A builder of factory carts has several hundred wheeled carts at work with its customers, all pushed by hand. It wants to lease them a low driverless tow robot that drives under a cart, couples to it from below and takes it to the next station. The cart stays on its own castors. Bays are tight, so a coupled cart must also move straight sideways.

The first twelve robots should be with customers within six months, so nothing may wait for tools. They will be made by a sheet-metal and machining shop that has no money for moulds or press tools, and only two fitters. The price aim is €60,000, much of which safety equipment will take.

The robot works indoors on clean, dry floors among people. It recharges at a wall station without help. If it dies under a cart, one person with hand tools must be able to free the cart and roll the robot away.

| Need | Target or limit |
|---|---|
| Towed cart | 1,000 kg, rolling resistance 2% |
| Pulling away | 0.3 m/s² up a 2% ramp |
| Speed with cart | 1 m/s; sideways 0.25 m/s |
| Braking path with cart, down 2% | 1.2 m, without reaction time |
| Floor | friction 0.6, uneven by up to 12 mm |
| Cart's hitch | two 40 mm holes on its centre line, 1,574 mm apart, in 8 mm plates |
| Underside of hitch plates and cart | 345 to 355 mm above the floor |
| Free space under cart | 600 mm wide, 2,300 mm long |
| Mass | 320 kg, the customers' hoist |
| Running time | 6 h, at most half of it towing |
| Volume | 60 a year |
| Standard | ISO 3691-4 |

# The design

**What the cart asks of the floor**

I budget 250 kg for the robot. Pulling away takes (1,000 + 250) × (0.3 + 0.196 + 0.196) = 865 N for acceleration, ramp and rolling. With friction of 0.6, the driven wheels must press down with at least 1,440 N. I set 1,600 N, which grips with 960 N.

The worst pull on a coupling is a full stop on one hitch: 1,080 N, where the wheels slide on a bump with the preload at its highest. I take it 35 mm above the deck, just over the highest hitch plate.

**Going sideways without steering motors**

| Layout | At 865 N | Verdict |
|---|---|---|
| Four roller wheels at 45° | 216 N forward needs 306 N along the rollers of each wheel | Works only if all four stay evenly loaded, so each needs a suspension |
| Two steered single wheels | 32 N m at each wheel | Adds two steering motors with gears |
| Two swivelling twin-wheel drives | 16.2 N m at each wheel | Chosen |

A twin-wheel drive steers by the speed difference of its wheels. The price aim decides here: four equal motors both drive and steer. The swivel turns 110° each way, so both sideways directions are in reach.

Each 400 W motor gives 1.27 N m. Through a 10:1 gearbox and a 15 to 30 tooth chain, the wheel gets 1.27 × 20 × 0.9 = 22.9 N m. At 150 rpm a 150 mm wheel runs at 1.18 m/s.

One motor lies ahead of the axle and one behind, facing opposite ways. The far motor corner sweeps a radius of about 195 mm, and the nearest parts around it, the spring seats, begin at 209 mm.

**Keeping the driven wheels loaded**

Rigidly mounted drives would lose the floor in a dip. Each drive therefore slides on two 25 mm posts, ±15 mm. The springs are soft, 2.07 N/mm, so the load hardly changes: a 12 mm dip under both drives leaves 1,600 − 4 × 2.07 × 12 = 1,501 N. A rocker of ±3° shares it between the two wheels.

At 1,080 N each post takes 270 N from the floor. Its bushes sit 91 and 151 mm up, so the lower one bears 270 × 151 / 60 = 680 N, against 1,670 N static. The swivel bearing sees 540 N × 0.1815 m = 98 N m. With pull and wheel load that makes an equivalent load of 540 + 2 × 98 / 0.085 + 0.44 × 900 = 3.2 kN, against 29.5 kN static.

**A body 500 mm wide that must not tip**

The finished pieces add up to 284 kg, so four castors carry 284 × 9.81 − 1,600 = 1,190 N. They keep the body upright when it tows sideways. While it pulls, their lever is 189 mm plus 15 mm trail, so they give 243 N m, or 218 N m on a bump. While it brakes, the trail counts the other way: 174 mm gives 207 N m, or 186 N m on a bump.

At 0.3 m/s² up the ramp the hitch alone would ask 692 N × 0.355 m = 246 N m. Sideways I therefore allow only 0.1 m/s², for which I estimate 192 N m to pull away and 151 N m to stop. Just after a reversal the castors trail the wrong way and hold only 186 N m on a bump; after a run lengthwise they hold 186 × 189 / 174 = 202 N m, too near the 192. They swing round within a few times their 15 mm trail, so for the first 100 mm after each change of direction the controller allows only 0.05 m/s²: 192 × 0.442 / 0.492 = 172 N m. That is only 7% under the 186, so it is to be tested.

Rails of 40 mm tube would push the castor plates inward, to a lever of about 184 mm and 197 N m on a bump. Rails of folded 5 mm sheet leave 484 mm inside, so I use those.

From each end inward come castors and coupling, then the drive; the battery lies in the middle. Both ends are alike after a half turn and share nearly all pieces.

**Coupling into a hole that may be missed**

A motor screw would lift a pin with full force against a plate it had missed. I let two springs lift the pin, and a crank press it down. A pin that misses waits against its springs.

- The throw is 28 mm. The roller stands 2 mm clear at the top, so the stroke is 54 mm and a pin that snaps up doesn't hit the crank.
- The springs push with 114 N when down: 114 × 0.028 = 3.2 N m, against the gearmotor's 10 N m.
- The crank stops 10° past bottom dead centre, where the springs hold it. No brake is needed.
- The 25 mm pin bends over 67 mm above its upper bush: 1,080 × 67 / 1,523 mm³ = 48 MPa.

**Pieces for a shop without tools**

| Pieces | Material | Process, and what it asks |
|---|---|---|
| Frame | S235, 5 to 10 mm | Laser, bend, weld; most threads are cut from jigs afterwards |
| Skins, doors, panels | DC01, 2 mm | Laser, bend; the end covers' corners are rolled |
| Deck plates, hatches, lids | Aluminium 5052, 5 and 2 mm | Laser; flat, no bends; the seats for buttons and lamps are milled |
| Carriages, motor plates, brackets | S235 | Laser, brackets bent; the carriage's bearing seat and bores are machined |
| Pin frames | S355, 6 mm | Bent from flat bar |
| Housings, guides, hubs, rods, seats | 11SMnPb30 | Turned; the bores of post housings and pin guides in one chucking with their locating faces |
| Guide posts, tow pins | C45 | Turned, induction hardened, ground, hard chromed |
| Gears, axles, sliders, cranks | C45 | Turned and hobbed, milled or laser cut |
| Yokes, axle blocks | Aluminium 6061 | Milled |
| Runners, guides, trays, pinions | Acetal | Laser; pinions turned and hobbed |

A steel deck would add 2.04 × 0.5 × 0.005 × 5,170 = 26 kg and use up most of the hoist's margin, so the deck plates are aluminium.

**Power, people and moving cables**

The 48 V, 50 Ah battery holds 2.4 kWh, or 400 W for six hours. It charges through contacts behind a window in each side door. Two 270° safety scanners watch from the ends and two compact ones from the sides. Servo drives, scanners, safety controller, battery, castors, bearings and motors are bought.

A slip ring stands in each swivel's bore, so no cable twists. Above it the cables follow the suspension in a loop of 70 to 90 mm radius; below it they follow the rocker in one bend of 72 mm or more.

**Assembly, service and a dead robot**

1. Weld, drill and coat the frame; fit castors and post housings.
2. Build the drives on the bench, lower them in, and fit springs and seats from below.
3. Fit coupling units, electrics and battery, then skins and deck.
4. Set the spring preload on scales.

The coupling lifts out through its own hatch. The battery slides out at the side after the door and two floor screws.

Without power, a 13 mm spanner in the slot under the deck winds each pin down in 44 turns. The cart rolls off. Jack screws under the drive hatches then lift the driven wheels, and the robot rolls on its castors.

**Check against the brief**

The pieces add up to about 284 kg, 34 kg over my budget. I use that figure below.

The model that follows doesn't have the brake circuit that sideways towing needs. Its release waits for that, and for the tests of sideways start and scanner fields.

| Target | Verdict |
|---|---|
| Pull away, 1,000 kg | Missed sideways, where tipping limits it to 0.1 m/s², and to 0.05 m/s² until the castors have swung round. To the buyer: is that enough? More takes a wider stance or more weight, and the hoist leaves 36 kg. Lengthwise to be tested: it needs 889 N, and a 12 mm dip leaves only 900 N of grip; the motors give 1,219 N |
| 1 m/s | Met: 1.18 m/s |
| Sideways 0.25 m/s | Missed until the second drive's brakes stay open to standstill, even without power. Then to be tested: 0.3 m/s is allowed, but the tipping margin is an estimate |
| Braking path 1.2 m | Met: 1.39 / (2 × 900 / 1,284) = 0.99 m in a 12 mm dip; ramp and rolling resistance cancel |
| Floor uneven by 12 mm | Met for the driven wheels: ±15 mm, and 13 mm between the two of a drive. One of the four unsprung castors may lift, so tipping there is to be tested |
| Hitch | Met on a level floor: pins 1,574 mm apart, 32 mm heads, straight shank up to 363 mm, which is just the highest plate top. Docking within the 4 mm that the heads leave all round, and towing over a 12 mm bump, are to be tested |
| Under 345 mm | Met on a level floor: 330 mm over the deck, pins down. Buttons and lamps are sunk into it: 2 mm proud, they would use up the gap on a 12 mm bump under the castors at that end. A bump under one side's castors lifts the deck's edge to 330 + 12 × (250 + 204) / 378 = 344 mm, so the last millimetre is to be tested |
| 600 × 2,300 mm | Met: 504 × 2,064 mm over screw heads and end knobs |
| 320 kg | Met by estimate; to be weighed |
| 6 h | To be tested: 252 N × 1.18 m/s / 0.9 / 2 = 165 W of towing, 37 W of driving without a cart and at most 180 W of controls make 382 W of the battery's 400 W, before losses in motors, drives and converter. The last 18 W hardly cover those, so the controls' real draw has to be measured; driving at 1 m/s would save 31 W |
| Self-charging, hand release | To be tested |
| ISO 3691-4 | To be assessed |
| No moulds or press tools | Met: no piece needs one |
| 60 a year with two fitters | To be tested: at 1,650 h a year each, they have 2 × 1,650 / 60 = 55 h for a robot |
| First twelve in six months | Open: no piece waits for a tool, but delivery of the bought units and the missing brake circuit decide |
| €60,000 | Not costed; served by self-steering drives, equal ends and tool-free pieces |

Still open before release:

- Everything rests on friction of 0.6. A wet or dusty floor cuts pull and braking alike. I have the scanners' stopping fields set by braking tests on such floors before release, so the robot slows sooner in tight bays.
- At the full 15 mm dip, grip falls to 885 N, just short of the 889 N needed. The brief asks for only 12 mm, so the preload nuts go 1 mm further only if the tests of pulling away call for it; that gives 890 N and takes 8 N off the castors.
- If all four brakes fall in while towing sideways, I estimate 312 N m. The body then heels until its deck strikes the cart. The suspension stops would catch it only at about 5°, where the deck's edge has risen 15 × 424 / 174 = 37 mm, and the gap is 15 to 25 mm. So sideways the second drive's brakes must close only at standstill, even without power: half the moment, 156 N m, or 168 N m with the 1,724 N that the driven wheels bear on a bump, is under the 186 N m there. Friction above 0.6 × 186 / 168 = 0.66 would still heel the body, so that is to be tested on the floor with the most grip, as is how far the cart slews. Lengthwise all four must still close at once, or the braking path doubles to about 2 m. A circuit that tells the two headings apart, and does so without power, has to be worked out.

design.py (build123d, millimetres) builds the pieces and their assembly, and ends with product, the parts list, where each made piece names the folder of its shop programs. Its other words: bodies: what moves as one, the first standing still; joins: how the copies of a body hold; joints: a tree, each at 0 in the pose drawn; stops: copies that meet at the end of a range; couples: gears, screws, belts and cables; followers: pushed along until they touch; rolls: how it runs on the floor; springs: their two ends; cables: drawn only; order: each copy with the way it comes from, and how far; show: about six seconds of the product at work; along: threaded on before the wire is fixed; carries: the load of its use; yearly: how many are made in a year; spec: the ratings, loads, sizes and flows of such a product; drives: what moves each axis; tools: tool points with their payload. Part 1 of 6:

FILE: design.py
"""Under-cart tow robot: two sprung, swivelling twin-wheel drives, four castors and two lifting tow pins.

z is up, y runs along the body with the button end at -y. The rear half is the front half turned about z,
so frame, skin and deck pieces are drawn for the front end or the +x side, about the body's centre.
"""

import functools
import math

from build123d import *


# ---- Body
LENGTH, WIDTH, CORNER = 2040, 500, 92
SKIRT, BODY_TOP, DECK_LOW, DECK_TOP = 30, 250, 290, 330
STATION = 505  # drive units, from the centre
PIN_Y = 787  # tow pins, from the centre
NOSE, FLANK = LENGTH / 2, WIDTH / 2
CLEAR = {3: 3.4, 4: 4.5, 5: 5.5, 6: 6.6, 8: 9, 10: 11}  # clearance holes; a hole of a thread's own size is tapped
PITCH = {3: 0.5, 4: 0.7, 5: 0.8, 6: 1, 8: 1.25, 10: 1.5}
LEAD_IN, FORK_LEAD_IN = 0.5, 1  # chamfers on shaft ends and bores, and on the yoke's cheeks

# ---- Skins
SKIN, SEAM, SKIN_HOLE = 2, 1, 5.2  # the holes let each skin be set true on its M4 screws
DOOR_Y, COVER_Y = 332, 818  # upright seams
SKIN_FLANGE, DOOR_RETURN = 36, 18
NOTCH_LONG, NOTCH_HIGH, NOTCH_R = 210, 52, 10  # skirt cut-outs, with ends at 45 degrees
SCREW_ROWS = (58, 227)
SKIN_HOLES = [(y, z) for y in (344, 809) for z in SCREW_ROWS]
SKIN_TOP_HOLES = [(230, 370), (230, 805)]
COVER_SIDE_HOLES = [(-842, z) for z in SCREW_ROWS]
COVER_END_HOLES = [(-147, 55), (147, 55)]
DOOR_HOLES = [(-323, 115), (323, 115)]
LATCHES = [(230, -150), (230, 150)]
CHARGE_W, CHARGE_H, CHARGE_Z = 130, 32, 88  # door window
LID_X = FLANK - SKIN_FLANGE - SEAM
DRIVE_LID_HOLES = [(200, 440), (200, 650)]  # under the drive hatch
BATTERY_LID_HOLES = [(204, -300), (204, 300)]
SWIVEL_WINDOW = 140  # in the drive lid, under the drive hatch
DECK_CABLE = (0, -868)  # grommet behind the scanner
BAY_WINDOW, BAY_WINDOW_Y, BAY_LIP = (348, 178), 139, 13  # under the deck's middle plate, each shut by a cover on a gasket
BAY_COVER = (BAY_WINDOW[0] + 2 * BAY_LIP, BAY_WINDOW[1] + 2 * BAY_LIP)
GASKET_T, GASKET_FITTED, CLINCH_HOLE = 2, 1.4, 5.4
PIN_LID, PIN_LID_R, PIN_LID_HOLES = (392, 118), 12, [(-32, 42), (32, -42)]  # it and the pin unit lift out through the pin hatch
LIGHT_COVER_T, LIGHT_COVER_W, LIGHT_COVER_Y, LIGHT_COVER_Z, LIGHT_COVER_TAB = 1.5, 306, 988, 60, 22
LIGHT_COVER_HOLES, LIGHT_LEAD, LEAD_HOLE = [(-120, -975), (120, -975)], (100, 71), 12
SHIM, SHIM_W, SHIM_H, SHIM_Z = 1, 60, 200, 136  # a strip behind each upright seam holds the skins off the rails
SHIM_SLOT, SHIM_OFF = 34, 7.5  # its slots take the screws on both sides of the seam
LIGHT_LONG, LIGHT_HIGH, LIGHT_Z, LENS_T = 312, 12, 85, 3
LAMP_D, LAMP_Z = 34, 95
PANEL_HOLE = {22: 22.3, 16: 16.2}  # IEC 60947-5-1 mounting holes

# ---- Service panel: x across, height above the floor
PANEL_W, PANEL_H, PANEL_Z = 304, 140, 168
PANEL_HOLES = [(x, z) for x in (-147, 147) for z in (112, 231)]
BOX_W, BOX_H, BOX_X, BOX_Z, BOX_T = 83, 102, 95.5, 171, SKIN
SWITCH_DEPTH, SOCKET_DEPTH = 38, 18
DISPLAY_W, DISPLAY_H, DISPLAY_Z = 40, 54, 199
RELEASE_Z = 116
STOP_AT, ISOLATOR_AT = (0, 26), (0, -25)  # from the middle of the switch box
GAUGE_AT, CHARGE_AT, SERVICE_AT, USB_AT = (-23, 27), (-23, -6), (-23, -34), (17, 37)  # from the middle of the socket box
BREAKER_AT, BREAKER_W, BREAKER_H, BREAKER_HOLES = (17, -8), 36, 40, 52

# ---- Deck
DECK_T, RIM_T, DECK_SEAM, HATCH_R = 5, 3, 336, 8
LEDGE_TOP = DECK_TOP - DECK_T
HATCH_W, HATCH_INSET = 412, 9
HATCH_LAND, HATCH_LUG, DRIVER_HOLE = 8, 8, 11  # of the ledge: a lug carries each corner screw
PIN_HATCH_L, DRIVE_HATCH_L, DRIVE_HATCH_Y = 146, 304, 530
SMALL_W, SMALL_L, SMALL_X, SMALL_Y = 157, 101, 128, 938
GRIP_W, PIN_GRIP_L, PIN_GRIP_X, DRIVE_GRIP_L, DRIVE_GRIP_Y = 22, 62, 166, 70, 438  # finger slots
BUTTONS = [(x, -18) for x in (-43, 0, 43)]
PILOTS = [(x, -20) for x in (-48, -18, 18, 48)]
DECK_SUNK, BUTTON_SEAT_D, PILOT_SEAT_D = 2.5, 25.6, 18.6  # milled seats: no button or lamp stands above the deck
END_PLATE_HOLES = [(-222, -847), (222, -847), (0, -697), (-222, -346), (0, -346), (222, -346)]
MIDDLE_PLATE_HOLES = [(x, y) for x in (-222, 0, 222) for y in (-327, 327)]
DECK_POST_D = 20
END_POST, MID_POST = (208, 880), (110, 262)

# ---- Frame
PLATE, HEAVY, CASTOR_DECK_T, BAY_FLOOR_T = 5, 8, 10, 10
RAIL_X, FRAME_LOW, FRAME_TOP = FLANK - SKIN - SHIM, 34, BODY_TOP - SKIN
INSIDE = RAIL_X - PLATE
RAIL_END, RAIL_EDGE = 900, 194
BAY = 215  # half the length of a drive bay
INNER_Y, OUTER_Y = STATION - BAY, STATION + BAY  # the bulkheads' faces toward the drive
BULKHEAD_FLANGE, BULKHEAD_FLANGE_X = 48, 180
HATCHWAY_L, HATCHWAY_LOW, HATCHWAY_TOP = 380, 44, 194  # battery opening in each rail
LIFTING_EYES, WELD_NUT_H, WELD_NUT_HOLE = [(-225, 170), (225, 170)], 10, 14.8  # M12 nuts for hoist rings, behind each door
GROMMET_HOLE, GROMMET_Z, GROMMET_X = 30, 208, 214
MAINS_X, MAINS_Z, MAINS_CABLE = -222, 128, 8  # the isolator's two leads run under the post shelves
GLAND_D, MOTOR_CABLE, FEEDBACK_CABLE, CABLE_PITCH = 32, 9, 7, 9.5  # a drive's four cables lie in a square, like ones corner to corner
CLIP_BORE, CLIP_T, CLIP_SCREW = 24, 1.5, 18
END_PLATE_W = 312
END_FACE = NOSE - SKIN - PLATE  # rear face of the end plate
LAMP_NOTCH_R = 30
SCANNER_WAY, SCANNER_WAY_Z = 138, 133  # in the end plate: the scanner drops 5 and comes out forward, with the deck on

# ---- Castors: low twin wheels with a short trail, as far out as they can swivel between the rails
CASTOR_X, CASTOR_Y = 189, 825
CASTOR_D, CASTOR_W, CASTOR_GAP, CASTOR_H, CASTOR_TRAIL = 65, 18, 8, 96, 15
CASTOR_PLATE, CASTOR_BOLTS, CASTOR_RACE, CASTOR_PIN = (75, 75, 4), (56, 56), (60, 24), 12
FLOOR_TOP = CASTOR_H + CASTOR_DECK_T  # top of the castor deck
CASTOR_RELIEF, CASTOR_RELIEF_Z = 96, 52  # in the rails: a swivelling wheel keeps 6 mm from rail, seam strip and skin

# ---- Suspension
TRAVEL = 15
POST_AT, POST_D, POST_SPIGOT = (168, 170), 25, 18
RUN = 0.04  # play of a ground shaft in its bush, before any chrome
BALL_BUSH_D, BALL_BUSH_L, BALL_BUSH_SUNK, BALL_BUSH_PRESS = 35, 40, 1, 0.02
CARRIAGE_Z, CARRIAGE_T, CARRIAGE_R, CARRIAGE_END, CARRIAGE_BORE = 187, 12, 85, 24, 90
HOUSING_D, HOUSING_L, HOUSING_FLANGE, HOUSING_FLANGE_T, HOUSING_PCD = 44, 102, 78, 10, 66
HOUSING_Z = CARRIAGE_Z - TRAVEL - HOUSING_L
SHELF_Z, SHELF_R, HOUSING_FLOAT, PEEL_T, WASHER_D, WASHER_T = 153, 45, 1.5, 2, 17, 3  # float each way and peel washers take up the weld error
HOUSING_TOP = SHELF_Z - PEEL_T  # top of its flange
PRELOAD_THREAD, PRELOAD_PITCH, PRELOAD_D, PRELOAD_H, PRELOAD_RANGE = 45, 1.5, 62, 11, 8  # a KMK 9 nut is the spring's upper seat
HOUSING_NECK, HOUSING_RELIEF = 42, 3
PRELOAD_Z = HOUSING_TOP - HOUSING_FLANGE_T - HOUSING_RELIEF - PRELOAD_H - PRELOAD_RANGE
SPRING_D, SPRING_WIRE, SPRING_COILS, SPRING_FREE, SPRING_FITTED = 58, 4, 8, 189, 69  # 2.07 N/mm, 248 N as fitted
# The nuts are set on scales, until each drive bears 800 N. The two then grip with 960 N, and with 885 N in the deepest dip.
# The castors keep 1190 N, and 1070 N with both drives at the top of their travel.
SEAT_Z, SEAT_D, SEAT_T, SEAT_PILOT = PRELOAD_Z - SPRING_FITTED, 60, 8, 49
JACK_AT, JACK_R, JACK_L, JACK_WINDOW = (178, 102), 14, 55, 26  # two screws jack a drive off the floor, against the post shelves
JACK_TIP = SHELF_Z + HEAVY + TRAVEL + 1  # parked and locked, they leave the whole travel free

# ---- Swivel
SWIVEL, SWIVEL_LIMIT = 110, 109  # degrees each way to the stops and to the limit switches, which see the peg's edge at 103
RING_BORE, RING_D, RING_H, RING_TRACK, RING_PCD_IN, RING_PCD_OUT, RING_SUNK = 55, 120, 15, 85, 65, 105, 2
RING_Z = CARRIAGE_Z + RING_SUNK - RING_H
MODULE, GEAR_TEETH, PINION_TEETH, BACKLASH, GEAR_T = 1.5, 108, 27, 0.1, 8
GEAR_BOSS, GEAR_BOSS_H, GEAR_SPIGOT, GEAR_SPIGOT_H, CABLE_BORE = 80, 3, 50, 4, 44
GEAR_Z = RING_Z - GEAR_BOSS_H - GEAR_T
SLIP_RING_D, SLIP_RING_NECK, SLIP_RING_SEAT, SLIP_RING_HEAD = 70, 42, 38, 30  # it stands in the bore, so no cable is twisted
SLIP_RING_LOW, SLIP_RING_TOP, SLIP_RING_LEADS, SLIP_RING_SCREW_Z = 128.5, 231, 134.5, 153
SLIP_RING_Z, SLIP_RING_FLAT, TONGUE_W, TONGUE_R = GEAR_Z - GEAR_SPIGOT_H - 0.5, SLIP_RING_SEAT / 2 - 0.5, 16, 30  # the tray's tongue holds its stator
LOOP_X, LOOP_Y, LOOP_Z, LOOP_R, GLAND_BEND = 150, 135, 220, 70, 90  # the cables' free loop; what flexes lies at 7.5 d or more
TRAY, TRAY_AT, TRAY_T, TRAY_R, TRAY_BORE, TRAY_HOLES = (182, 240), (79, -35), 6, 40, 120, [(70, 45), (74, -15), (20, -72)]
ENCODER_X = -MODULE * (GEAR_TEETH + PINION_TEETH) / 2
ENCODER_D, ENCODER_H, ENCODER_PCD, ENCODER_BOSS, ENCODER_SHAFT = 36, 28, 26, 12, 6
PINION_HUB, PINION_L, PINION_SCREW_Z = 22, 20, 15
PEG_R, PEG_HEAD, STOP_D = 71, 13, 16
STOP_ANGLE = SWIVEL + 2 * math.degrees(math.asin((PEG_HEAD + STOP_D) / 4 / PEG_R))
SWIVEL_SENSOR_L, PIN_SENSOR_L, SENSOR_GAP = 30, 50, 1  # half their range, set by their threads

# ---- Rocker and wheels
WHEEL_D, WHEEL_W, TRACK, RIM_D = 150, 50, 260, 100
AXLE_Z = WHEEL_D / 2
ROCK, ROCKER_Z, ROCKER_D, ROCKER_BUSH, ROCKER_BUSH_L, ROCKER_FLANGE = 3, 106, 20, 23, 21.5, 1.5
BLOCK_L, BLOCK_W, BLOCK_LOW, BLOCK_TOP = 136, 68, 50, 125
BLOCK_HOLES = [(y, z) for y in (-22, 22) for z in (-13, 36)]  # from the axle
BUFFER_AT, BUFFER_D, BUFFER_H = (41, 24), 16, 20
BRIDGE_T, BRIDGE_X, BRIDGE_Y, BRIDGE_HOLES = 3, (-96, -67, -47), (-16, 38, 84), [(-58, -9), (-58, 9)]  # under a motor's two cables
TIE_Y, TIE_SCREW, TIE_HIGH, LEAD_HEADING = 77, 16, 13, 165
YOKE_W, YOKE_L, YOKE_R, YOKE_UNDER, YOKE_LOW, CHEEK_W, CHEEK_R = 100, 108, 5, 147.5, 86, 56, 3
CHEEK_GAP = BLOCK_W + 2 * ROCKER_FLANGE + 0.4
AXLE_D, JOURNAL_D, SLIP = 25, 20, 0.03
BEARING_D, BEARING_W, BEARING_LAND = 42, 12, 27  # 6004-2RS
CIRCLIPS = {20: (19, 4), 25: (23.9, 4.4)}  # DIN 471: groove, lug
CIRCLIP_T, CIRCLIP_SLOT, CIRCLIP_PLAY = 1.2, 1.3, 0.4
MOTOR_PLATE_X = BLOCK_L / 2
CHAIN_X, CHAIN_PITCH, CHAIN_LINKS, ROLLER_D, TOOTH_W = 94, 9.525, 46, 6.35, 5.3  # ISO 606 06B-1
WHEEL_TEETH, MOTOR_TEETH, CHAIN_C, TENSION = 30, 15, 109.6, 4
HUB_IN, HUB_OUT = CHAIN_X + TOOTH_W / 2, (TRACK + WHEEL_W) / 2
HUB_BOSS, HUB_PILOT, HUB_PILOT_L, HUB_PCD, HUB_RELIEF, HUB_LIP, HUB_LIP_T = 78, 50, 5, 64, 37, 107, 3
TYRE_PRESS, BEARING_PRESS = 0.11, 0.02  # the bearings' seats are N7, for a turning outer ring
BEARING_X = (98, HUB_OUT - BEARING_W)
CAP_T = 7
MOTOR_SQ, MOTOR_PILOT, MOTOR_PCD, MOTOR_SHAFT, MOTOR_KEY, MOTOR_RATIO = 60, 50, 70, 14, 5, 10
GEARBOX_L, STATOR_L, BRAKE_L, FEEDBACK_L = 70, 80, 33, 22
POWER_PLUG_Z = 16 - GEARBOX_L - STATOR_L
TIE_X = MOTOR_PLATE_X + POWER_PLUG_Z - CABLE_PITCH / 2
SPROCKET_HUB, SPROCKET_L = 34, 25
MOTOR_TORQUE, MOTOR_RPM, EFFICIENCY = 1.27, 3000, 0.9  # N m; gearbox and chain together
BRAKE_TORQUE = 1.3  # N m: 347 N at a tyre that grips with 240, so the wheels lock; the gearbox bears 15 N m and gets 13
PLATE_HALF = MOTOR_SQ / 2 + 6
PLATE_END = CHAIN_C + PLATE_HALF + TENSION / 2
GUARD_T, GUARD_START, GUARD_HALF, GUARD_Z = 1.5, 62, 42, 102.5
GUARD_HOLES = [(y, MOTOR_PLATE_X + HEAVY / 2) for y in (-15, 15)]

# ---- Tow pins
PIN_D, PIN_HEAD, PIN_HEAD_H, PIN_RISE = 25, 32, 4, 52
PIN_CONE = 15  # under the head: it slips off the hitch, and pushes a finger aside
PIN_RUN, BUSH_D, BUSH_L = 0.06, 32, 25  # the pin is ground so much under, and its chrome gives 0.02 back
BUSH_PRESS, BUSH_FREE = 0.06, 0.05  # sintered bushes come s7 outside and E7 inside, and are pressed home on a mandrel that leaves H7
THROW, CRANK_Z, FOLLOWER_D, FOLLOWER_W, FOLLOWER_STUD = 28, 186, 16, 11, 16
ROLLER_LIFT = 2  # at the top the roller stands clear of the slider, so a pin that snaps up into the hitch is stopped by its guide
PIN_STROKE = 2 * THROW - ROLLER_LIFT
CRANK_X, CRANK_T, CRANK_HUB, CRANK_END, CRANK_HEX = 31, 10, 30, 18, 17
CRANK_DOWN = 190  # degrees: past dead centre, where the springs hold the crank's tail on its stop
TAIL_W, TAIL_L, TAIL_LEAD, CRANK_STOP_R = 10, 45, 66, 42
CRANK_STOP_ANGLE = CRANK_DOWN + TAIL_LEAD + math.degrees(math.asin((TAIL_W + STOP_D) / 2 / CRANK_STOP_R))
CRANK_JOURNAL, CRANK_BUSH, CRANK_BUSH_L, COLLAR_D, COLLAR_Z, COLLAR_SCREW_Z = 20, 26, 20, 24, (3, 8.5), 5.8
MOUNT_D, MOUNT_L, MOUNT_FLANGE, MOUNT_FLANGE_T, MOUNT_PCD = 44, 29, 68, 6, 58
HAT_T, HAT_R, HAT_X, HAT_TOP, HAT_L, HAT_FOOT, HAT_PLAY = 6, 8, 56, 238, 110, 90, 0.5
HAT_HOLES = [(x, y) for x in (-79, 79) for y in (-38, 38)]
GUIDE_D, GUIDE_FLANGE, GUIDE_FLANGE_T, GUIDE_TOP = 44, 68, 8, 305
WIPER_D, WIPER_H, WIPER_LIP, WIPER_PRESS = 35, 7, 3, 0.09  # ISO 6195 type B
GUIDE_HOLES = [(x, y) for x in (-23, 23) for y in (-16, 16)]
SLIDER_TOP, SLIDER_H, SLIDER_W, SLIDER_L, SLIDER_R, SLIDER_REACH = 226, 30, 32, 104, 3, CRANK_X - 1
LEDGE_H = CRANK_Z + THROW - FOLLOWER_D / 2 - ROLLER_LIFT - (SLIDER_TOP - SLIDER_H)
PIN_SPIGOT, PIN_SPIGOT_L = 16, 10
ROD_Y, ROD_D, ROD_COLLAR, ROD_COLLAR_T, ROD_LOW, POCKET_D, POCKET_DEEP = 40, 14, 22, 4, 100, 22, 22
LIFT_D, LIFT_WIRE, LIFT_COILS, LIFT_FREE = 20, 1.6, 18, 160  # together 50 N with the pin up, 114 N with it down
LIFT_FITTED = SLIDER_TOP - SLIDER_H + POCKET_DEEP - ROD_LOW
PIN_MOTOR_D, PIN_MOTOR_BOSS, PIN_MOTOR_PCD, PIN_MOTOR_SHAFT, PIN_GEAR_L, PIN_MOTOR_L = 42, 26, 34, 10, 65, 67
PIN_MOTOR_X, PIN_SHAFT_L, PIN_KEY, PIN_KEY_L, PIN_KEY_TOP, PIN_KEYWAY = 76, 26, 3, 18, 6.2, 6.4  # DIN 6885
PIN_TORQUE, PIN_RPM = 10, 37.5  # N m at the 3 A to which the pin board limits it, which is the gearhead's rating
FLAG_Z, FLAG_H, FLAG_OUT = 16, 6, 5  # a rib on the slider: the pin switch sees it in the last 3 mm of the rise
PIN_SENSOR_Z = SLIDER_TOP - SLIDER_H + FLAG_Z
PIN_SENSOR_X = -SLIDER_W / 2 - FLAG_OUT - SENSOR_GAP
RELEASE_AT, RELEASE_SLEEVE, RELEASE_NUT_H, RELEASE_PLAY = (-35, -31), 14, 8, 0.2  # a screw that draws the pin down by hand
RELEASE_TOP, DOG_W, DOG_PLAY = BODY_TOP + 2, 24, 0.5  # its head lies in the scanner slot, under the scan plane
DOG_Z = HAT_TOP - HAT_T - RELEASE_PLAY - RELEASE_NUT_H - HEAVY
DOG_GAP = DOG_Z - PIN_SENSOR_Z - FLAG_H / 2  # parked, it stands so far over the slider's rib
DOG_TRAVEL = DOG_GAP + PIN_STROKE

# ---- Scanners
SCANNER_Y, SCANNER_W, SCANNER_LOW, SCANNER_BODY, SCANNER_TOP, HOOD_D = 955, 102, 141, 246, 293, 96
SCANNER_EARS, SCANNER_EARS_Z, SCANNER_EAR_T = (132, 40), 210, 4  # its mounting plate is screwed from the front
SCANNER_HOLES = [(x, z) for x in (-58, 58) for z in (197, 223)]
BRACKET_FOOT, BRACKET_ROOF = 42, 57
BRACKET_HOLES = [(-30, -874), (30, -874)]
LIDAR_D, LIDAR_H = 64, 44
LIDAR_W, LIDAR_LOW, LIDAR_HOLES, LIDAR_PLUG = 80, 197, [(y, z) for y in (-28, 28) for z in (205, 223)], (214, 218)  # its body
LIDAR_X = INSIDE - LIDAR_W / 2

# ---- Battery and electrics
BATTERY = (400, 330, 140)
CHARGE_POLES, BATTERY_GRIP_Z = 80, 173
CONNECTOR, CONNECTOR_AT, CONNECTOR_HOLES, CONNECTOR_NOSE, CONNECTOR_FLOAT = (52, 28, 32), (45, 135), (64, 0), (40, 20, 19), 1
BATTERY_PINS, BATTERY_PIN_D, BATTERY_PIN_L = [(-105, 135), (105, 135)], 10, 20  # they enter before the connector does
RUNNER_W, RUNNER_T, RUNNER_Y, RUNNER_HOLES = 30, 6, 150, (-155, 0, 155)
RIB_W, RIB_H, RIB_PLAY, RIB_TAPER, RIB_KEY_Y = 24, 12, 0.5, (40, 8), 60  # two guide the battery, the third keys it in a channel of its case
RIB_Y = (BATTERY[1] + RIB_W) / 2 + RIB_PLAY
BAY_FLOOR = FRAME_LOW + BAY_FLOOR_T
BATTERY_Z = BAY_FLOOR + RUNNER_T
CLAMP_L, CLAMP_TOP, CLAMP_FOOT = 250, 158, 238
CLAMP_FLOOR_HOLES, CLAMP_BATTERY_HOLES, CHARGE_EARS = [(226, -105), (226, 105)], [(-105, 95), (105, 95)], 146
DIODE, DIODE_AT, DIODE_HOLES, DIODE_EAR = (40, 32, 32), (-CHARGE_POLES / 2, 135), (52, 0), 4
POWER_W, POWER_H, POWER_T, POWER_Z, POWER_OFF = 344, 142, 5, 116, 10
POWER_HOLES = [(x, y) for x in (-162, 162) for y in (-61, 61)]
EAR, PLUG = 3, 8  # mounting flanges of the bought units, and how far their keyed plugs stand out
SERVO, SERVO_AT, SERVO_HOLES = (130, 84, 45), (0, -12), (142, 70)
CONTACTOR, CONTACTOR_AT, CONTACTOR_HOLES = (42, 42, 44), (-118, -10), (56, 0)
FUSE, FUSE_AT, FUSE_HOLES = (64, 70, 26), (118, -10), (0, 84)
CONVERTER, CONVERTER_AT, CONVERTER_HOLES = (66, 84, 40), (118, -5), (40, 112)
PIN_SUPPLY, PIN_SUPPLY_AT, PIN_SUPPLY_HOLES = (56, 74, 30), (207, 102), (0, 86)
COMPUTER, COMPUTER_AT, COMPUTER_HOLES = (96, 150, 62), (-160, -835), (56, 164)
IMU, IMU_AT, IMU_HOLES = (30, 30, 14), (205, 240), (42, 0)
DIN_L, DIN_HOLES, DIN_W, DIN_H = 184, [(0, -75), (0, 25)], 35, 7.5  # EN 60715 TH 35-7.5
DIN_UNITS = {"Safety controller": (-42, 68), "Network switch": (15, 44), "Wireless client": (56, 36)}  # middle, width
IO_AT, IO_UNITS = (148, -888), {"Supply terminals": (-66, 42), "Safety IO module": (21, 126)}  # a rail across each end bay
IO_PITCH, PORT_PITCH, LEAD_PLUG, DATA_PLUG = (18, 22), (16, 20), 12, 25  # of the sockets, and how high their plugs stand
SPEAKER_AT, SPEAKER_W, SPEAKER_CUT, SPEAKER_HOLES = (140, 196), 66, 58, 53
STRAP_Z = 60
BOARD_T, BOARD_OFF, BOARD_HOLE = 1.6, 8, 3.2
PIN_BOARD, PIN_BOARD_AT, PIN_BOARD_HOLES = (90, 66), (148, -792), (80, 56)
LIGHT_BOARD, LIGHT_BOARD_Z, LIGHT_BOARD_HOLES = (300, 30), 79, [(x, -8) for x in (-135, -45, 45, 135)]

# ---- Turns that point a piece's z axis
DOWN, HALF_TURN = Rot(180, 0, 0), Rot(0, 0, 180)
TO_FRONT, TO_SIDE = Plane.XZ.location, Plane.YZ.location
TO_REAR, TO_OTHER_SIDE = HALF_TURN * TO_FRONT, HALF_TURN * TO_SIDE
ON_BASE = (Align.CENTER, Align.CENTER, Align.MIN)
BELOW = (Align.CENTER, Align.CENTER, Align.MAX)


def grid(across, along, at=(0, 0)):
    """The corners of a rectangle; two points if one side is nil."""
    return sorted({(at[0] + i * across / 2, at[1] + j * along / 2) for i in (-1, 1) for j in (-1, 1)})


def polar(radius, angle):
    return radius * math.cos(math.radians(angle)), radius * math.sin(math.radians(angle))


def circle_of(pcd, count, start=0):
    return [polar(pcd / 2, start + 360 * k / count) for k in range(count)]


INNER_RING_HOLES, OUTER_RING_HOLES = circle_of(RING_PCD_IN, 8, 22.5), circle_of(RING_PCD_OUT, 8, 22.5)
HOUSING_HOLES, HUB_HOLES = circle_of(HOUSING_PCD, 3, 180), circle_of(HUB_PCD, 6)
MOTOR_HOLES, PIN_MOTOR_HOLES, MOUNT_HOLES = (circle_of(pcd, 4, 45) for pcd in (MOTOR_PCD, PIN_MOTOR_PCD, MOUNT_PCD))
CRANK_STOP_AT = polar(CRANK_STOP_R, 90 + CRANK_STOP_ANGLE)  # y and z from the crank's axis
CRANK_SENSORS = [polar(CRANK_STOP_R, 90 + TAIL_LEAD + a) for a in (CRANK_DOWN, 0)]  # they see the tail at the two ends of the stroke
BAY_COVER_HOLES = [(i * (BAY_WINDOW[0] + BAY_LIP) / 2, j * (BAY_WINDOW[1] + BAY_LIP) / 2) for i in (-1, 0, 1) for j in (-1, 1)]
ENCODER_FACE_HOLES = circle_of(ENCODER_PCD, 3, 180)
ENCODER_HOLES = [(ENCODER_X + x, y) for x, y in ENCODER_FACE_HOLES]


def mirrored(points, axis):
    """The points and their images, with coordinate number axis turned round."""
    return [*points, *[tuple(-v if k == axis else v for k, v in enumerate(p)) for p in points]]


def inset_holes(width, length, at=(0, 0)):
    return grid(width - 2 * HATCH_INSET, length - 2 * HATCH_INSET, at)


def top(z):
    return Plane.XY.offset(z)


def front(y):
    return Plane.XZ.offset(y)


def side(x):
    return Plane.YZ.offset(x)


def under(z):
    """Looks down; its x is the piece's x, its y the piece's -y."""
    return Plane((0, 0, z), (1, 0, 0), (0, 0, -1))


def on(face, points):
    return [face.location * Pos(*point) for point in points]


def holes(face, points, d, depth):
    """Plain holes into a face of the part that is being built."""
    with Locations(*on(face, points)):
        Cylinder(d / 2, depth, align=BELOW, mode=Mode.SUBTRACT)


def countersunk(face, points, thread, depth):
    """Clearance holes with the 90 degree seat of ISO 10642."""
    with Locations(*on(face, points)):
        CounterSinkHole(CLEAR[thread] / 2, 1.12 * thread, depth, 90)


def lead_in(face, points, d):
    """Chamfers the mouths of bores in a face of the part that is being built."""
    with Locations(*on(face, points)):
        Cone(d / 2 - LEAD_IN, d / 2 + LEAD_IN, 2 * LEAD_IN, align=BELOW, mode=Mode.SUBTRACT)


def half_section(points, eased=()):
    """A turned piece's section from (diameter, z) corners; those numbered in eased get the lead-in chamfer."""
    with BuildSketch(Plane.XZ) as section:
        Polygon(*[(d / 2, z) for d, z in points], align=None)
        corners = [Vector(points[k][0] / 2, points[k][1]) for k in eased]
        if corners:
            chamfer([v for v in section.vertices() if any((Vector(v) - c).length < 1e-6 for c in corners)], LEAD_IN)
    return section.sketch


def bent_section(plane, path, thickness, radius):
    """The section of a sheet bent at right angles; path runs along the middle of the sheet, radius is the inside one."""
    with BuildSketch(plane) as section:
        with BuildLine():
            FilletPolyline(*path, radius=radius + thickness / 2)
        trace(line_width=thickness)
    return section.sketch


def open_slots(plane, points, wide, heading):
    """Slots with a round end at each point, which run out over the sheet's edge at this heading."""
    with BuildSketch(plane) as slots:
        for at in points:
            SlotCenterPoint(Vector(at) + polar(WIDTH / 2, heading), at, wide)
    return slots.sketch


def skirt_notch(plane, stations):
    with BuildSketch(plane) as notch:
        with Locations(*[(y, SKIRT + NOTCH_HIGH) for y in stations]):
            Trapezoid(NOTCH_LONG + 2 * SKIRT, NOTCH_HIGH + SKIRT, 45, align=(Align.CENTER, Align.MAX))
        fillet(notch.vertices().group_by(Axis.Y)[-1], NOTCH_R)
    return notch.sketch


def body_end(plane, back):
    """The body's outline, from its front end back to y = -back."""
    with BuildSketch(plane) as outline:
        RectangleRounded(WIDTH, LENGTH, CORNER)
        with Locations((0, -back)):
            Rectangle(WIDTH, LENGTH, align=(Align.CENTER, Align.MIN), mode=Mode.SUBTRACT)
    return outline.sketch


def gear_outline(teeth):
    """Involute teeth at 20 degrees, one of them on +x."""
    pitch, pressure = MODULE * teeth / 2, math.radians(20)
    base, root, tip = pitch * math.cos(pressure), pitch - 1.25 * MODULE, pitch + MODULE

    def half_angle(r):
        a = math.acos(min(base / r, 1))
        return math.degrees((math.pi * MODULE - BACKLASH) / (4 * pitch) + math.tan(pressure) - pressure - math.tan(a) + a)

    with BuildSketch() as outline:
        with BuildLine():
            for k in range(teeth):
                at, step = 360 * k / teeth, 360 / teeth
                rising, falling = ([polar(r, at + s * half_angle(r)) for r in (root, pitch, tip)] for s in (-1, 1))
                ThreePointArc(*rising)
                Line(rising[-1], falling[-1])
                ThreePointArc(*falling)
                Line(falling[0], polar(root, at + step - half_angle(root)))
        make_face()
    return outline.sketch


# ================================================================ Frame: S235, MIG welded

def make_side_rail():
    middle = RAIL_X - PLATE / 2
    with BuildPart() as rail:
        extrude(bent_section(front(-RAIL_END), [(middle, FRAME_LOW), (middle, FRAME_TOP - PLATE / 2), (RAIL_EDGE, FRAME_TOP - PLATE / 2)], PLATE,
                             PLATE), 2 * RAIL_END, dir=(0, -1, 0))
        with Locations((RAIL_X, 0, FRAME_TOP)):  # the side lidar's head stands through the flange
            Box(WIDTH, LIDAR_D + 6, 3 * PLATE, align=BELOW, mode=Mode.SUBTRACT)
        extrude(skirt_notch(side(RAIL_X), (-STATION, STATION)), -PLATE, mode=Mode.SUBTRACT)
        with BuildSketch(side(RAIL_X)):
            with Locations((0, (HATCHWAY_LOW + HATCHWAY_TOP) / 2)):
                RectangleRounded(HATCHWAY_L, HATCHWAY_TOP - HATCHWAY_LOW, 8)
        extrude(amount=-PLATE, mode=Mode.SUBTRACT)
        with BuildSketch(side(RAIL_X)):
            with Locations((-CASTOR_Y, 0), (CASTOR_Y, 0)):
                RectangleRounded(CASTOR_RELIEF, 2 * CASTOR_RELIEF_Z, 8)
        extrude(amount=-PLATE, mode=Mode.SUBTRACT)
        clips = [*grid(2 * STATION, 0, (0, GROMMET_Z - CLIP_SCREW)), (STATION, MAINS_Z - CLIP_SCREW)]
        holes(side(RAIL_X), mirrored(SKIN_HOLES + COVER_SIDE_HOLES, 0) + DOOR_HOLES + clips, 4, PLATE)
        holes(top(FRAME_TOP), mirrored(SKIN_TOP_HOLES + DRIVE_LID_HOLES, 1) + BATTERY_LID_HOLES, 4, PLATE)
        holes(top(FRAME_TOP), LATCHES, 5, PLATE)
        holes(top(FRAME_TOP), mirrored([END_POST], 1), CLEAR[8], PLATE)
        countersunk(side(RAIL_X), LIDAR_HOLES, 5, PLATE)
        holes(side(RAIL_X), LIFTING_EYES, WELD_NUT_HOLE, PLATE)
    return rail.part


GROMMETS = [*grid(2 * GROMMET_X, 0, (0, GROMMET_Z)), (MAINS_X, MAINS_Z)]


def bulkhead_outline(plane):
    """Fits between the rails, clear of their bends, with cable holes beside them."""
    with BuildSketch(plane) as outline:
        with Locations((0, FRAME_LOW)):
            Rectangle(2 * INSIDE, FRAME_TOP - PLATE - FRAME_LOW, align=(Align.CENTER, Align.MIN))
        chamfer(outline.vertices().group_by(Axis.Y)[-1], 8)
        with Locations(*GROMMETS):
            Circle(GROMMET_HOLE / 2, mode=Mode.SUBTRACT)
    return outline.sketch


def make_inner_bulkhead():
    middle, relief = -INNER_Y + PLATE / 2, FRAME_TOP - 3 * PLATE
    with BuildPart() as bulkhead:
        extrude(bulkhead_outline(front(INNER_Y)), -PLATE)
        with Locations((0, middle, relief)):
            Box(2 * (BULKHEAD_FLANGE_X + PLATE), PLATE, 3 * PLATE, align=ON_BASE, mode=Mode.SUBTRACT)
        flange = [(middle, relief), (middle, FRAME_TOP - PLATE / 2), (BULKHEAD_FLANGE - INNER_Y, FRAME_TOP - PLATE / 2)]
        extrude(bent_section(Plane.YZ, flange, PLATE, PLATE), BULKHEAD_FLANGE_X, both=True)
        holes(front(INNER_Y), [(0, GROMMET_Z)], GLAND_D + 0.5, PLATE)
        holes(front(INNER_Y), [(x, POWER_Z + y) for x, y in POWER_HOLES], 5, PLATE)
        holes(front(INNER_Y), grid(*PIN_SUPPLY_HOLES, PIN_SUPPLY_AT), 4, PLATE)
        holes(top(FRAME_TOP), mirrored([(MID_POST[0], -MID_POST[1])], 0), CLEAR[8], PLATE)
    return bulkhead.part


def make_outer_bulkhead():
    face = front(OUTER_Y + PLATE)
    with BuildPart() as bulkhead:
        extrude(bulkhead_outline(face), -PLATE)
        holes(face, [SPEAKER_AT], SPEAKER_CUT, PLATE)
        holes(face, grid(SPEAKER_HOLES, SPEAKER_HOLES, SPEAKER_AT), 3, PLATE)
        holes(face, [(0, STRAP_Z)], 5, PLATE)
    return bulkhead.part


def make_battery_floor():
    """The power bay is shut: its 60 W leave through 1.2 m2 of wall, at about 10 K over the room."""
    face = top(BAY_FLOOR_T)
    with BuildPart() as floor:
        Box(2 * INSIDE, 2 * (INNER_Y - PLATE), BAY_FLOOR_T, align=ON_BASE)
        holes(face, [(x, y) for x in RUNNER_HOLES for y in (-RIB_Y, -RUNNER_Y, RIB_KEY_Y, RUNNER_Y, RIB_Y)] + grid(*IMU_HOLES, IMU_AT), 4, BAY_FLOOR_T)
        holes(face, mirrored(CLAMP_FLOOR_HOLES, 0), 5, BAY_FLOOR_T)
    return floor.part


def make_castor_deck():
    face, corner = top(CASTOR_DECK_T), CORNER - FLANK + INSIDE
    with BuildPart() as deck:
        with BuildSketch() as outline:
            with Locations((0, -END_FACE)):
                Rectangle(2 * INSIDE, END_FACE - OUTER_Y - PLATE, align=(Align.CENTER, Align.MIN))
            fillet(outline.vertices().group_by(Axis.Y)[0], corner)
            with Locations(*mirrored([tuple(Vector(FLANK - CORNER, CORNER - NOSE) + polar(corner, -45))[:2]], 0)):  # room for lamps and leads
                Circle(LAMP_NOTCH_R, mode=Mode.SUBTRACT)
            with Locations(*grid(0, 2 * ROD_Y, (0, -PIN_Y))):
                Circle(ROD_COLLAR / 2 + 2, mode=Mode.SUBTRACT)
        extrude(amount=CASTOR_DECK_T)
        holes(face, mirrored(grid(*CASTOR_BOLTS, (CASTOR_X, -CASTOR_Y)), 0) + [(x, y - PIN_Y) for x, y in HAT_HOLES], 8, CASTOR_DECK_T)
        holes(face, BRACKET_HOLES, 6, CASTOR_DECK_T)
        rails = [at for _, y in DIN_HOLES for at in ((COMPUTER_AT[0], COMPUTER_AT[1] + y), (IO_AT[0] + y, IO_AT[1]))]
        holes(face, grid(*COMPUTER_HOLES, COMPUTER_AT) + rails + LIGHT_COVER_HOLES, 4, CASTOR_DECK_T)
        holes(face, grid(*PIN_BOARD_HOLES, PIN_BOARD_AT), 3, CASTOR_DECK_T)
    return deck.part


def make_post_shelf():
    """About the post; its straight sides lie on rail and bulkhead. It is finished before welding: the housing floats in it."""
    to_rail, to_bulkhead, jack = INSIDE - POST_AT[0], BAY - POST_AT[1], Vector(JACK_AT) - POST_AT
    with BuildPart() as shelf:
        with BuildSketch() as outline:
            with Locations((-SHELF_R, -SHELF_R)):
                Rectangle(SHELF_R + to_rail, SHELF_R + to_bulkhead, align=Align.MIN)
            fillet(outline.vertices().sort_by_distance((-SHELF_R, -SHELF_R))[0], SHELF_R)
            chamfer(outline.vertices().sort_by_distance((to_rail, to_bulkhead))[0], 8)
            with Locations(jack):  # the jack screw bears on this lobe
                Circle(JACK_R)
                with Locations((0, -JACK_R)):
                    Rectangle(to_rail - jack.X, JACK_R - jack.Y, align=Align.MIN)
                Rectangle(JACK_R, -jack.Y, align=(Align.MAX, Align.MIN))
        extrude(amount=HEAVY)
        holes(top(HEAVY), [(0, 0)], HOUSING_D + 2 * HOUSING_FLOAT, HEAVY)
        holes(top(HEAVY), HOUSING_HOLES, 6 + 2 * HOUSING_FLOAT, HEAVY)
    return shelf.part


def make_end_plate():
    with BuildPart() as plate:
        with BuildSketch():
            with Locations((0, FRAME_LOW)):
                RectangleRounded(END_PLATE_W, FRAME_TOP - 2 - FRAME_LOW, 5, align=(Align.CENTER, Align.MIN))
            with Locations((-BOX_X, BOX_Z), (BOX_X, BOX_Z)):
                RectangleRounded(BOX_W + 7, BOX_H + 7, 3, mode=Mode.SUBTRACT)
            with Locations((0, SCANNER_WAY_Z)):
                Rectangle(SCANNER_WAY, FRAME_TOP, align=(Align.CENTER, Align.MIN), mode=Mode.SUBTRACT)
            with Locations((0, RELEASE_Z)):
                Circle(12, mode=Mode.SUBTRACT)
            with Locations((0, LIGHT_Z)):
                SlotOverall(LIGHT_BOARD[0] - 6, LIGHT_HIGH, mode=Mode.SUBTRACT)
        extrude(amount=PLATE)
        holes(top(PLATE), PANEL_HOLES + COVER_END_HOLES, 4, PLATE)
        holes(top(PLATE), [(x, LIGHT_BOARD_Z + y) for x, y in LIGHT_BOARD_HOLES], 3, PLATE)
    return plate.part


# ================================================================ Skins

LAMP_SEATS = [Pos(s * (FLANK - CORNER), CORNER - NOSE, LAMP_Z) * Rot(0, 0, s * 45) * Pos(0, -CORNER, 0) * TO_FRONT for s in (-1, 1)]


def make_end_cover():
    x, y, back = FLANK - SKIN / 2, SKIN / 2 - NOSE, -COVER_Y - SEAM / 2
    with BuildPart() as cover:
        extrude(bent_section(top(SKIRT), [(-x, back), (-x, y), (x, y), (x, back)], SKIN, CORNER - SKIN), FRAME_TOP - SKIRT, dir=(0, 0, 1))
        with BuildSketch(front(NOSE)):
            with Locations((0, PANEL_Z)):
                RectangleRounded(PANEL_W + SEAM, PANEL_H + SEAM, 3.5)
            with Locations((0, LIGHT_Z)):
                SlotOverall(LIGHT_LONG + 0.4, LIGHT_HIGH + 0.4)
        extrude(amount=-SKIN, mode=Mode.SUBTRACT)
        holes(front(NOSE), COVER_END_HOLES, SKIN_HOLE, SKIN)
        holes(side(FLANK), COVER_SIDE_HOLES, SKIN_HOLE, WIDTH)
        with Locations(*LAMP_SEATS):
            Cylinder(PANEL_HOLE[22] / 2 + 0.2, 4 * SKIN, mode=Mode.SUBTRACT)
    return cover.part


def make_cover_top():
    # Its slots let the end cover slide off past scanner and posts, with the deck on
    with BuildPart() as plate:
        extrude(body_end(Plane.XY, COVER_Y + SEAM / 2), SKIN)
        extrude(open_slots(Plane.XY, [(0, -SCANNER_Y)], HOOD_D + 3, 90), SKIN, mode=Mode.SUBTRACT)
        extrude(open_slots(Plane.XY, mirrored([(END_POST[0], -END_POST[1])], 0), DECK_POST_D + 2, 90), SKIN, mode=Mode.SUBTRACT)
        with Locations((0, -PIN_Y)):
            Box(2 * END_POST[0], PIN_LID[1] + 2 * SEAM, SKIN, align=ON_BASE, mode=Mode.SUBTRACT)
    return plate.part


SKIN_PATH = [(FLANK - SKIN / 2, SKIRT), (FLANK - SKIN / 2, BODY_TOP - SKIN / 2), (FLANK - SKIN_FLANGE, BODY_TOP - SKIN / 2)]


@functools.cache
def make_side_skin():
    with BuildPart() as skin:
        extrude(bent_section(front(-DOOR_Y - SEAM / 2), SKIN_PATH, SKIN, SKIN), COVER_Y - DOOR_Y - SEAM, dir=(0, 1, 0))
        extrude(skirt_notch(side(FLANK), [STATION]), -SKIN, mode=Mode.SUBTRACT)
        holes(side(FLANK), SKIN_HOLES, SKIN_HOLE, SKIN)
        holes(top(BODY_TOP), SKIN_TOP_HOLES, SKIN_HOLE, SKIN)
    return skin.part


def make_handed_skin():
    with BuildPart() as skin:
        add(mirror(make_side_skin(), Plane.XZ, mode=Mode.PRIVATE))
    return skin.part


def make_door():
    low = SKIRT + SKIN / 2
    with BuildPart() as door:
        extrude(bent_section(Plane.XZ, [(FLANK - DOOR_RETURN, low), (FLANK - SKIN / 2, low), *SKIN_PATH[1:]], SKIN, SKIN), DOOR_Y - SEAM / 2,
                both=True)
        with BuildSketch(side(FLANK)):
            with Locations((0, CHARGE_Z)):
                RectangleRounded(CHARGE_W, CHARGE_H, 2)
        extrude(amount=-SKIN, mode=Mode.SUBTRACT)
        holes(side(FLANK), DOOR_HOLES, SKIN_HOLE, SKIN)
        holes(top(BODY_TOP), LATCHES, CLEAR[6], SKIN)
        holes(top(BODY_TOP), [(LIDAR_X, 0)], LIDAR_D + 3, SKIN)
    return door.part


def make_seam_strip():
    # The rails stand 1 mm clear of the end cover, which slides on freely; the strips are pushed in after it
    with BuildPart() as strip:
        with BuildSketch():
            RectangleRounded(SHIM_W, SHIM_H, 5)
            with Locations(*[(0, z - SHIM_Z) for z in (*SCREW_ROWS, DOOR_HOLES[0][1])]):
                SlotCenterToCenter(SHIM_SLOT, SKIN_HOLE, mode=Mode.SUBTRACT)
        extrude(amount=SHIM)
    return strip.part


def make_drive_lid():
    # It lifts clear of the pin lid and slides out through the scanner slot
    with BuildPart() as lid:
        with Locations((0, -(COVER_Y + DOOR_Y) / 2)):
            Box(2 * LID_X, COVER_Y - DOOR_Y - SEAM, SKIN, align=ON_BASE)
        holes(top(SKIN), mirrored([(x, -y) for x, y in DRIVE_LID_HOLES], 0), SKIN_HOLE, SKIN)
        with BuildSketch():
            with Locations((0, -PIN_Y)):
                RectangleRounded(PIN_LID[0] + 2 * SEAM, PIN_LID[1] + 2 * SEAM, PIN_LID_R + SEAM)
        extrude(amount=SKIN, mode=Mode.SUBTRACT)
        holes(top(SKIN), [(s * JACK_AT[0], s * JACK_AT[1] - STATION) for s in (-1, 1)], JACK_WINDOW, SKIN)
        holes(top(SKIN), [(0, -STATION)], SWIVEL_WINDOW, SKIN)  # the ring's screws are undone here, and the wheel unit drops out
    return lid.part


def make_pin_lid():
    # About the pin; its ends lie on the rails
    with BuildPart() as lid:
        with BuildSketch():
            RectangleRounded(*PIN_LID, PIN_LID_R)
        extrude(amount=SKIN)
        holes(top(SKIN), [(0, 0)], GUIDE_D + 2, SKIN)
        holes(top(SKIN), [RELEASE_AT], RELEASE_SLEEVE + 4, SKIN)
        holes(top(SKIN), PIN_LID_HOLES, CLEAR[6], SKIN)
    return lid.part


def make_battery_lid():
    with BuildPart() as lid:
        Box(2 * LID_X, 2 * DOOR_Y - SEAM, SKIN, align=ON_BASE)
        with BuildSketch():
            with Locations((-FLANK, 0), (FLANK, 0)):
                SlotCenterToCenter(2 * (FLANK - LIDAR_X), LIDAR_D + 3)
            with Locations(*grid(0, 2 * BAY_WINDOW_Y)):  # fuses and power plates are reached here
                RectangleRounded(*BAY_WINDOW, 4)
        extrude(amount=SKIN, mode=Mode.SUBTRACT)
        holes(top(SKIN), mirrored(BATTERY_LID_HOLES, 0), SKIN_HOLE, SKIN)
        holes(top(SKIN), grid(2 * MID_POST[0], 2 * MID_POST[1]), DECK_POST_D + 2, SKIN)
        holes(top(SKIN), [(0, 0)], PANEL_HOLE[16], SKIN)
        holes(top(SKIN), mirrored([(x, y + BAY_WINDOW_Y) for x, y in BAY_COVER_HOLES], 1), CLINCH_HOLE, SKIN)
    return lid.part


def make_bay_cover():
    # It keeps swarf and wash water out of the power bay
    with BuildPart() as cover:
        with BuildSketch():
            RectangleRounded(*BAY_COVER, 6)
        extrude(amount=SKIN)
        holes(top(SKIN), BAY_COVER_HOLES, CLEAR[4], SKIN)
    return cover.part


def make_bay_gasket():
    # Closed-cell foam, drawn at its free thickness; the cover squeezes it by 30%
    with BuildPart() as gasket:
        with BuildSketch():
            RectangleRounded(*BAY_COVER, 6)
            RectangleRounded(*BAY_WINDOW, 4, mode=Mode.SUBTRACT)
        extrude(amount=GASKET_T)
        holes(top(GASKET_T), BAY_COVER_HOLES, CLEAR[4], GASKET_T)
    return gasket.part


def make_light_cover():
    # It shuts the light board in against end plate and castor deck
    t, back, mouth, roof, end = LIGHT_COVER_T, -LIGHT_COVER_Y, 0.5 - END_FACE, CASTOR_H - LIGHT_COVER_T / 2, LIGHT_COVER_W / 2
    relief = 2.5 * t
    with BuildPart() as cover:
        extrude(bent_section(Plane.YZ, [(mouth, LIGHT_COVER_Z), (back, LIGHT_COVER_Z), (back, roof), (back + LIGHT_COVER_TAB, roof)], t, t),
                end - relief, both=True)
        extrude(bent_section(top(LIGHT_COVER_Z + relief), [(-end, mouth), (-end, back), (end, back), (end, mouth)], t, t),
                roof - LIGHT_COVER_Z - 2 * relief, dir=(0, 0, 1))
        holes(top(CASTOR_H), LIGHT_COVER_HOLES, SKIN_HOLE, t)
        holes(front(LIGHT_COVER_Y + t / 2), [LIGHT_LEAD], LEAD_HOLE, t)
    return cover.part


def make_service_panel():
    with BuildPart() as panel:
        with BuildSketch():
            with Locations((0, PANEL_Z)):
                RectangleRounded(PANEL_W, PANEL_H, 3)
            with Locations((-BOX_X, BOX_Z), (BOX_X, BOX_Z)):
                RectangleRounded(BOX_W, BOX_H, 2, mode=Mode.SUBTRACT)
            with Locations((0, DISPLAY_Z)):
                RectangleRounded(DISPLAY_W, DISPLAY_H, 3, mode=Mode.SUBTRACT)
        extrude(amount=-SKIN)
        holes(Plane.XY, PANEL_HOLES, SKIN_HOLE, SKIN)
        holes(Plane.XY, [(0, RELEASE_Z)], PANEL_HOLE[16], SKIN)
    return panel.part


def tray(depth):
    """A floor, its inside on z = 0, and four folded walls that reach the back of the service panel."""
    high, bend = depth - SKIN, 2 * BOX_T
    with BuildPart() as box:
        for plane, span, wide in ((Plane.XZ, BOX_W, BOX_H), (Plane.YZ, BOX_H, BOX_W)):
            wall = (span + BOX_T) / 2
            extrude(bent_section(plane, [(-wall, high), (-wall, -BOX_T / 2), (wall, -BOX_T / 2), (wall, high)], BOX_T, BOX_T), wide / 2 - bend,
                    both=True)
            with BuildSketch(plane):  # above the bends the walls widen to close the corners
                with Locations((-wall, bend), (wall, bend)):
                    Rectangle(BOX_T, high - bend, align=(Align.CENTER, Align.MIN))
            extrude(amount=wide / 2 - 0.3, both=True)
    return box.part

def make_switch_box():
    with BuildPart() as box:
        add(tray(SWITCH_DEPTH))
        holes(Plane.XY, [STOP_AT, ISOLATOR_AT], PANEL_HOLE[22], BOX_T)
    return box.part


def make_socket_box():
    with BuildPart() as box:
        add(tray(SOCKET_DEPTH))
        holes(Plane.XY, [GAUGE_AT, CHARGE_AT, SERVICE_AT, USB_AT], PANEL_HOLE[16], BOX_T)
        holes(Plane.XY, grid(0, BREAKER_HOLES, BREAKER_AT), CLEAR[3], BOX_T)
        with Locations(BREAKER_AT):
            Box(BREAKER_W + 0.6, BREAKER_H + 0.6, BOX_T, align=BELOW, mode=Mode.SUBTRACT)
    return box.part


def make_light_lens():
    with BuildPart() as lens:
        with BuildSketch():
            SlotOverall(LIGHT_LONG, LIGHT_HIGH)
        extrude(amount=LENS_T)
    return lens.part


# ================================================================ Deck

HATCHES = [(HATCH_W, PIN_HATCH_L, (0, -PIN_Y)), (HATCH_W, DRIVE_HATCH_L, (0, -DRIVE_HATCH_Y)), (SMALL_W, SMALL_L, (-SMALL_X, -SMALL_Y)),
           (SMALL_W, SMALL_L, (SMALL_X, -SMALL_Y))]
HATCH_HOLES = [p for hatch in HATCHES for p in inset_holes(*hatch)]
POSTS = grid(2 * END_POST[0], 2 * END_POST[1]) + grid(2 * MID_POST[0], 2 * MID_POST[1])


def make_deck_rim():
    # The rim is rolled in two halves, welded at mid-side and ground flush
    x, y = FLANK - RIM_T / 2, RIM_T / 2 - NOSE
    with BuildPart() as rim:
        extrude(bent_section(Plane.XY, [(-x, 0), (-x, y), (x, y), (x, 0)], RIM_T, CORNER - RIM_T), LEDGE_TOP - DECK_LOW, dir=(0, 0, 1))
    return rim.part


def hatch_window(width, length):
    with BuildSketch() as window:
        Rectangle(width - 2 * HATCH_LAND, length - 2 * HATCH_LAND)
        with Locations(*inset_holes(width, length)):
            Circle(HATCH_LUG, mode=Mode.SUBTRACT)
        lines = window.edges().filter_by(GeomType.LINE)
        fillet(lines.vertices(), 3)
    return window.sketch


def make_deck_ledge():
    """Carries the deck's plates and hatches."""
    with BuildPart() as ledge:
        with BuildSketch():
            RectangleRounded(WIDTH - 2 * RIM_T, LENGTH - 2 * RIM_T, CORNER - RIM_T)
            for width, length, at in HATCHES:
                with Locations(*mirrored([at], 1)):
                    add(hatch_window(width, length), mode=Mode.SUBTRACT)
            with Locations(*mirrored(mirrored([(x - DRIVER_HOLE, y) for x, y in DRIVE_LID_HOLES], 1), 0)):  # notches over the drive lid's screws
                SlotCenterToCenter(2 * DRIVER_HOLE, DRIVER_HOLE, mode=Mode.SUBTRACT)
            with GridLocations(0, MID_POST[1], 1, 2):
                RectangleRounded(HATCH_W - 2 * HATCH_LAND, MID_POST[1] - 36, 10, mode=Mode.SUBTRACT)
        extrude(amount=-PLATE)
        below = mirrored(mirrored(SKIN_TOP_HOLES, 1) + BATTERY_LID_HOLES, 0) + mirrored(BRACKET_HOLES, 1)
        holes(Plane.XY, below, DRIVER_HOLE, PLATE)  # a straight driver reaches every screw under the deck
        holes(Plane.XY, mirrored(HATCH_HOLES + END_PLATE_HOLES, 1) + MIDDLE_PLATE_HOLES, 5, PLATE)
        countersunk(Plane.XY, POSTS, 6, PLATE)
    return ledge.part


def make_deck_end_plate():
    with BuildPart() as plate:
        extrude(body_end(Plane.XY, DECK_SEAM + SEAM / 2), -DECK_T)
        with BuildSketch():
            for width, length, at in HATCHES:
                with Locations(at):
                    RectangleRounded(width + 2 * SEAM, length + 2 * SEAM, HATCH_R + SEAM)
        extrude(amount=-DECK_T, mode=Mode.SUBTRACT)
        countersunk(Plane.XY, END_PLATE_HOLES, 5, DECK_T)
    return plate.part


def make_deck_middle_plate():
    with BuildPart() as plate:
        Box(WIDTH, 2 * DECK_SEAM - SEAM, DECK_T, align=BELOW)
        countersunk(Plane.XY, MIDDLE_PLATE_HOLES, 5, DECK_T)
    return plate.part


def hatch(width, length):
    with BuildPart() as plate:
        with BuildSketch():
            RectangleRounded(width, length, HATCH_R)
        extrude(amount=-DECK_T)
        countersunk(Plane.XY, inset_holes(width, length), 5, DECK_T)
    return plate.part


def make_pin_hatch():
    with BuildPart() as plate:
        add(hatch(HATCH_W, PIN_HATCH_L))
        with BuildSketch():
            Circle(PIN_HEAD / 2 + 2)
            with Locations((-PIN_GRIP_X, 0), (PIN_GRIP_X, 0)):
                SlotOverall(PIN_GRIP_L, GRIP_W, 90)
        extrude(amount=-DECK_T, mode=Mode.SUBTRACT)
    return plate.part
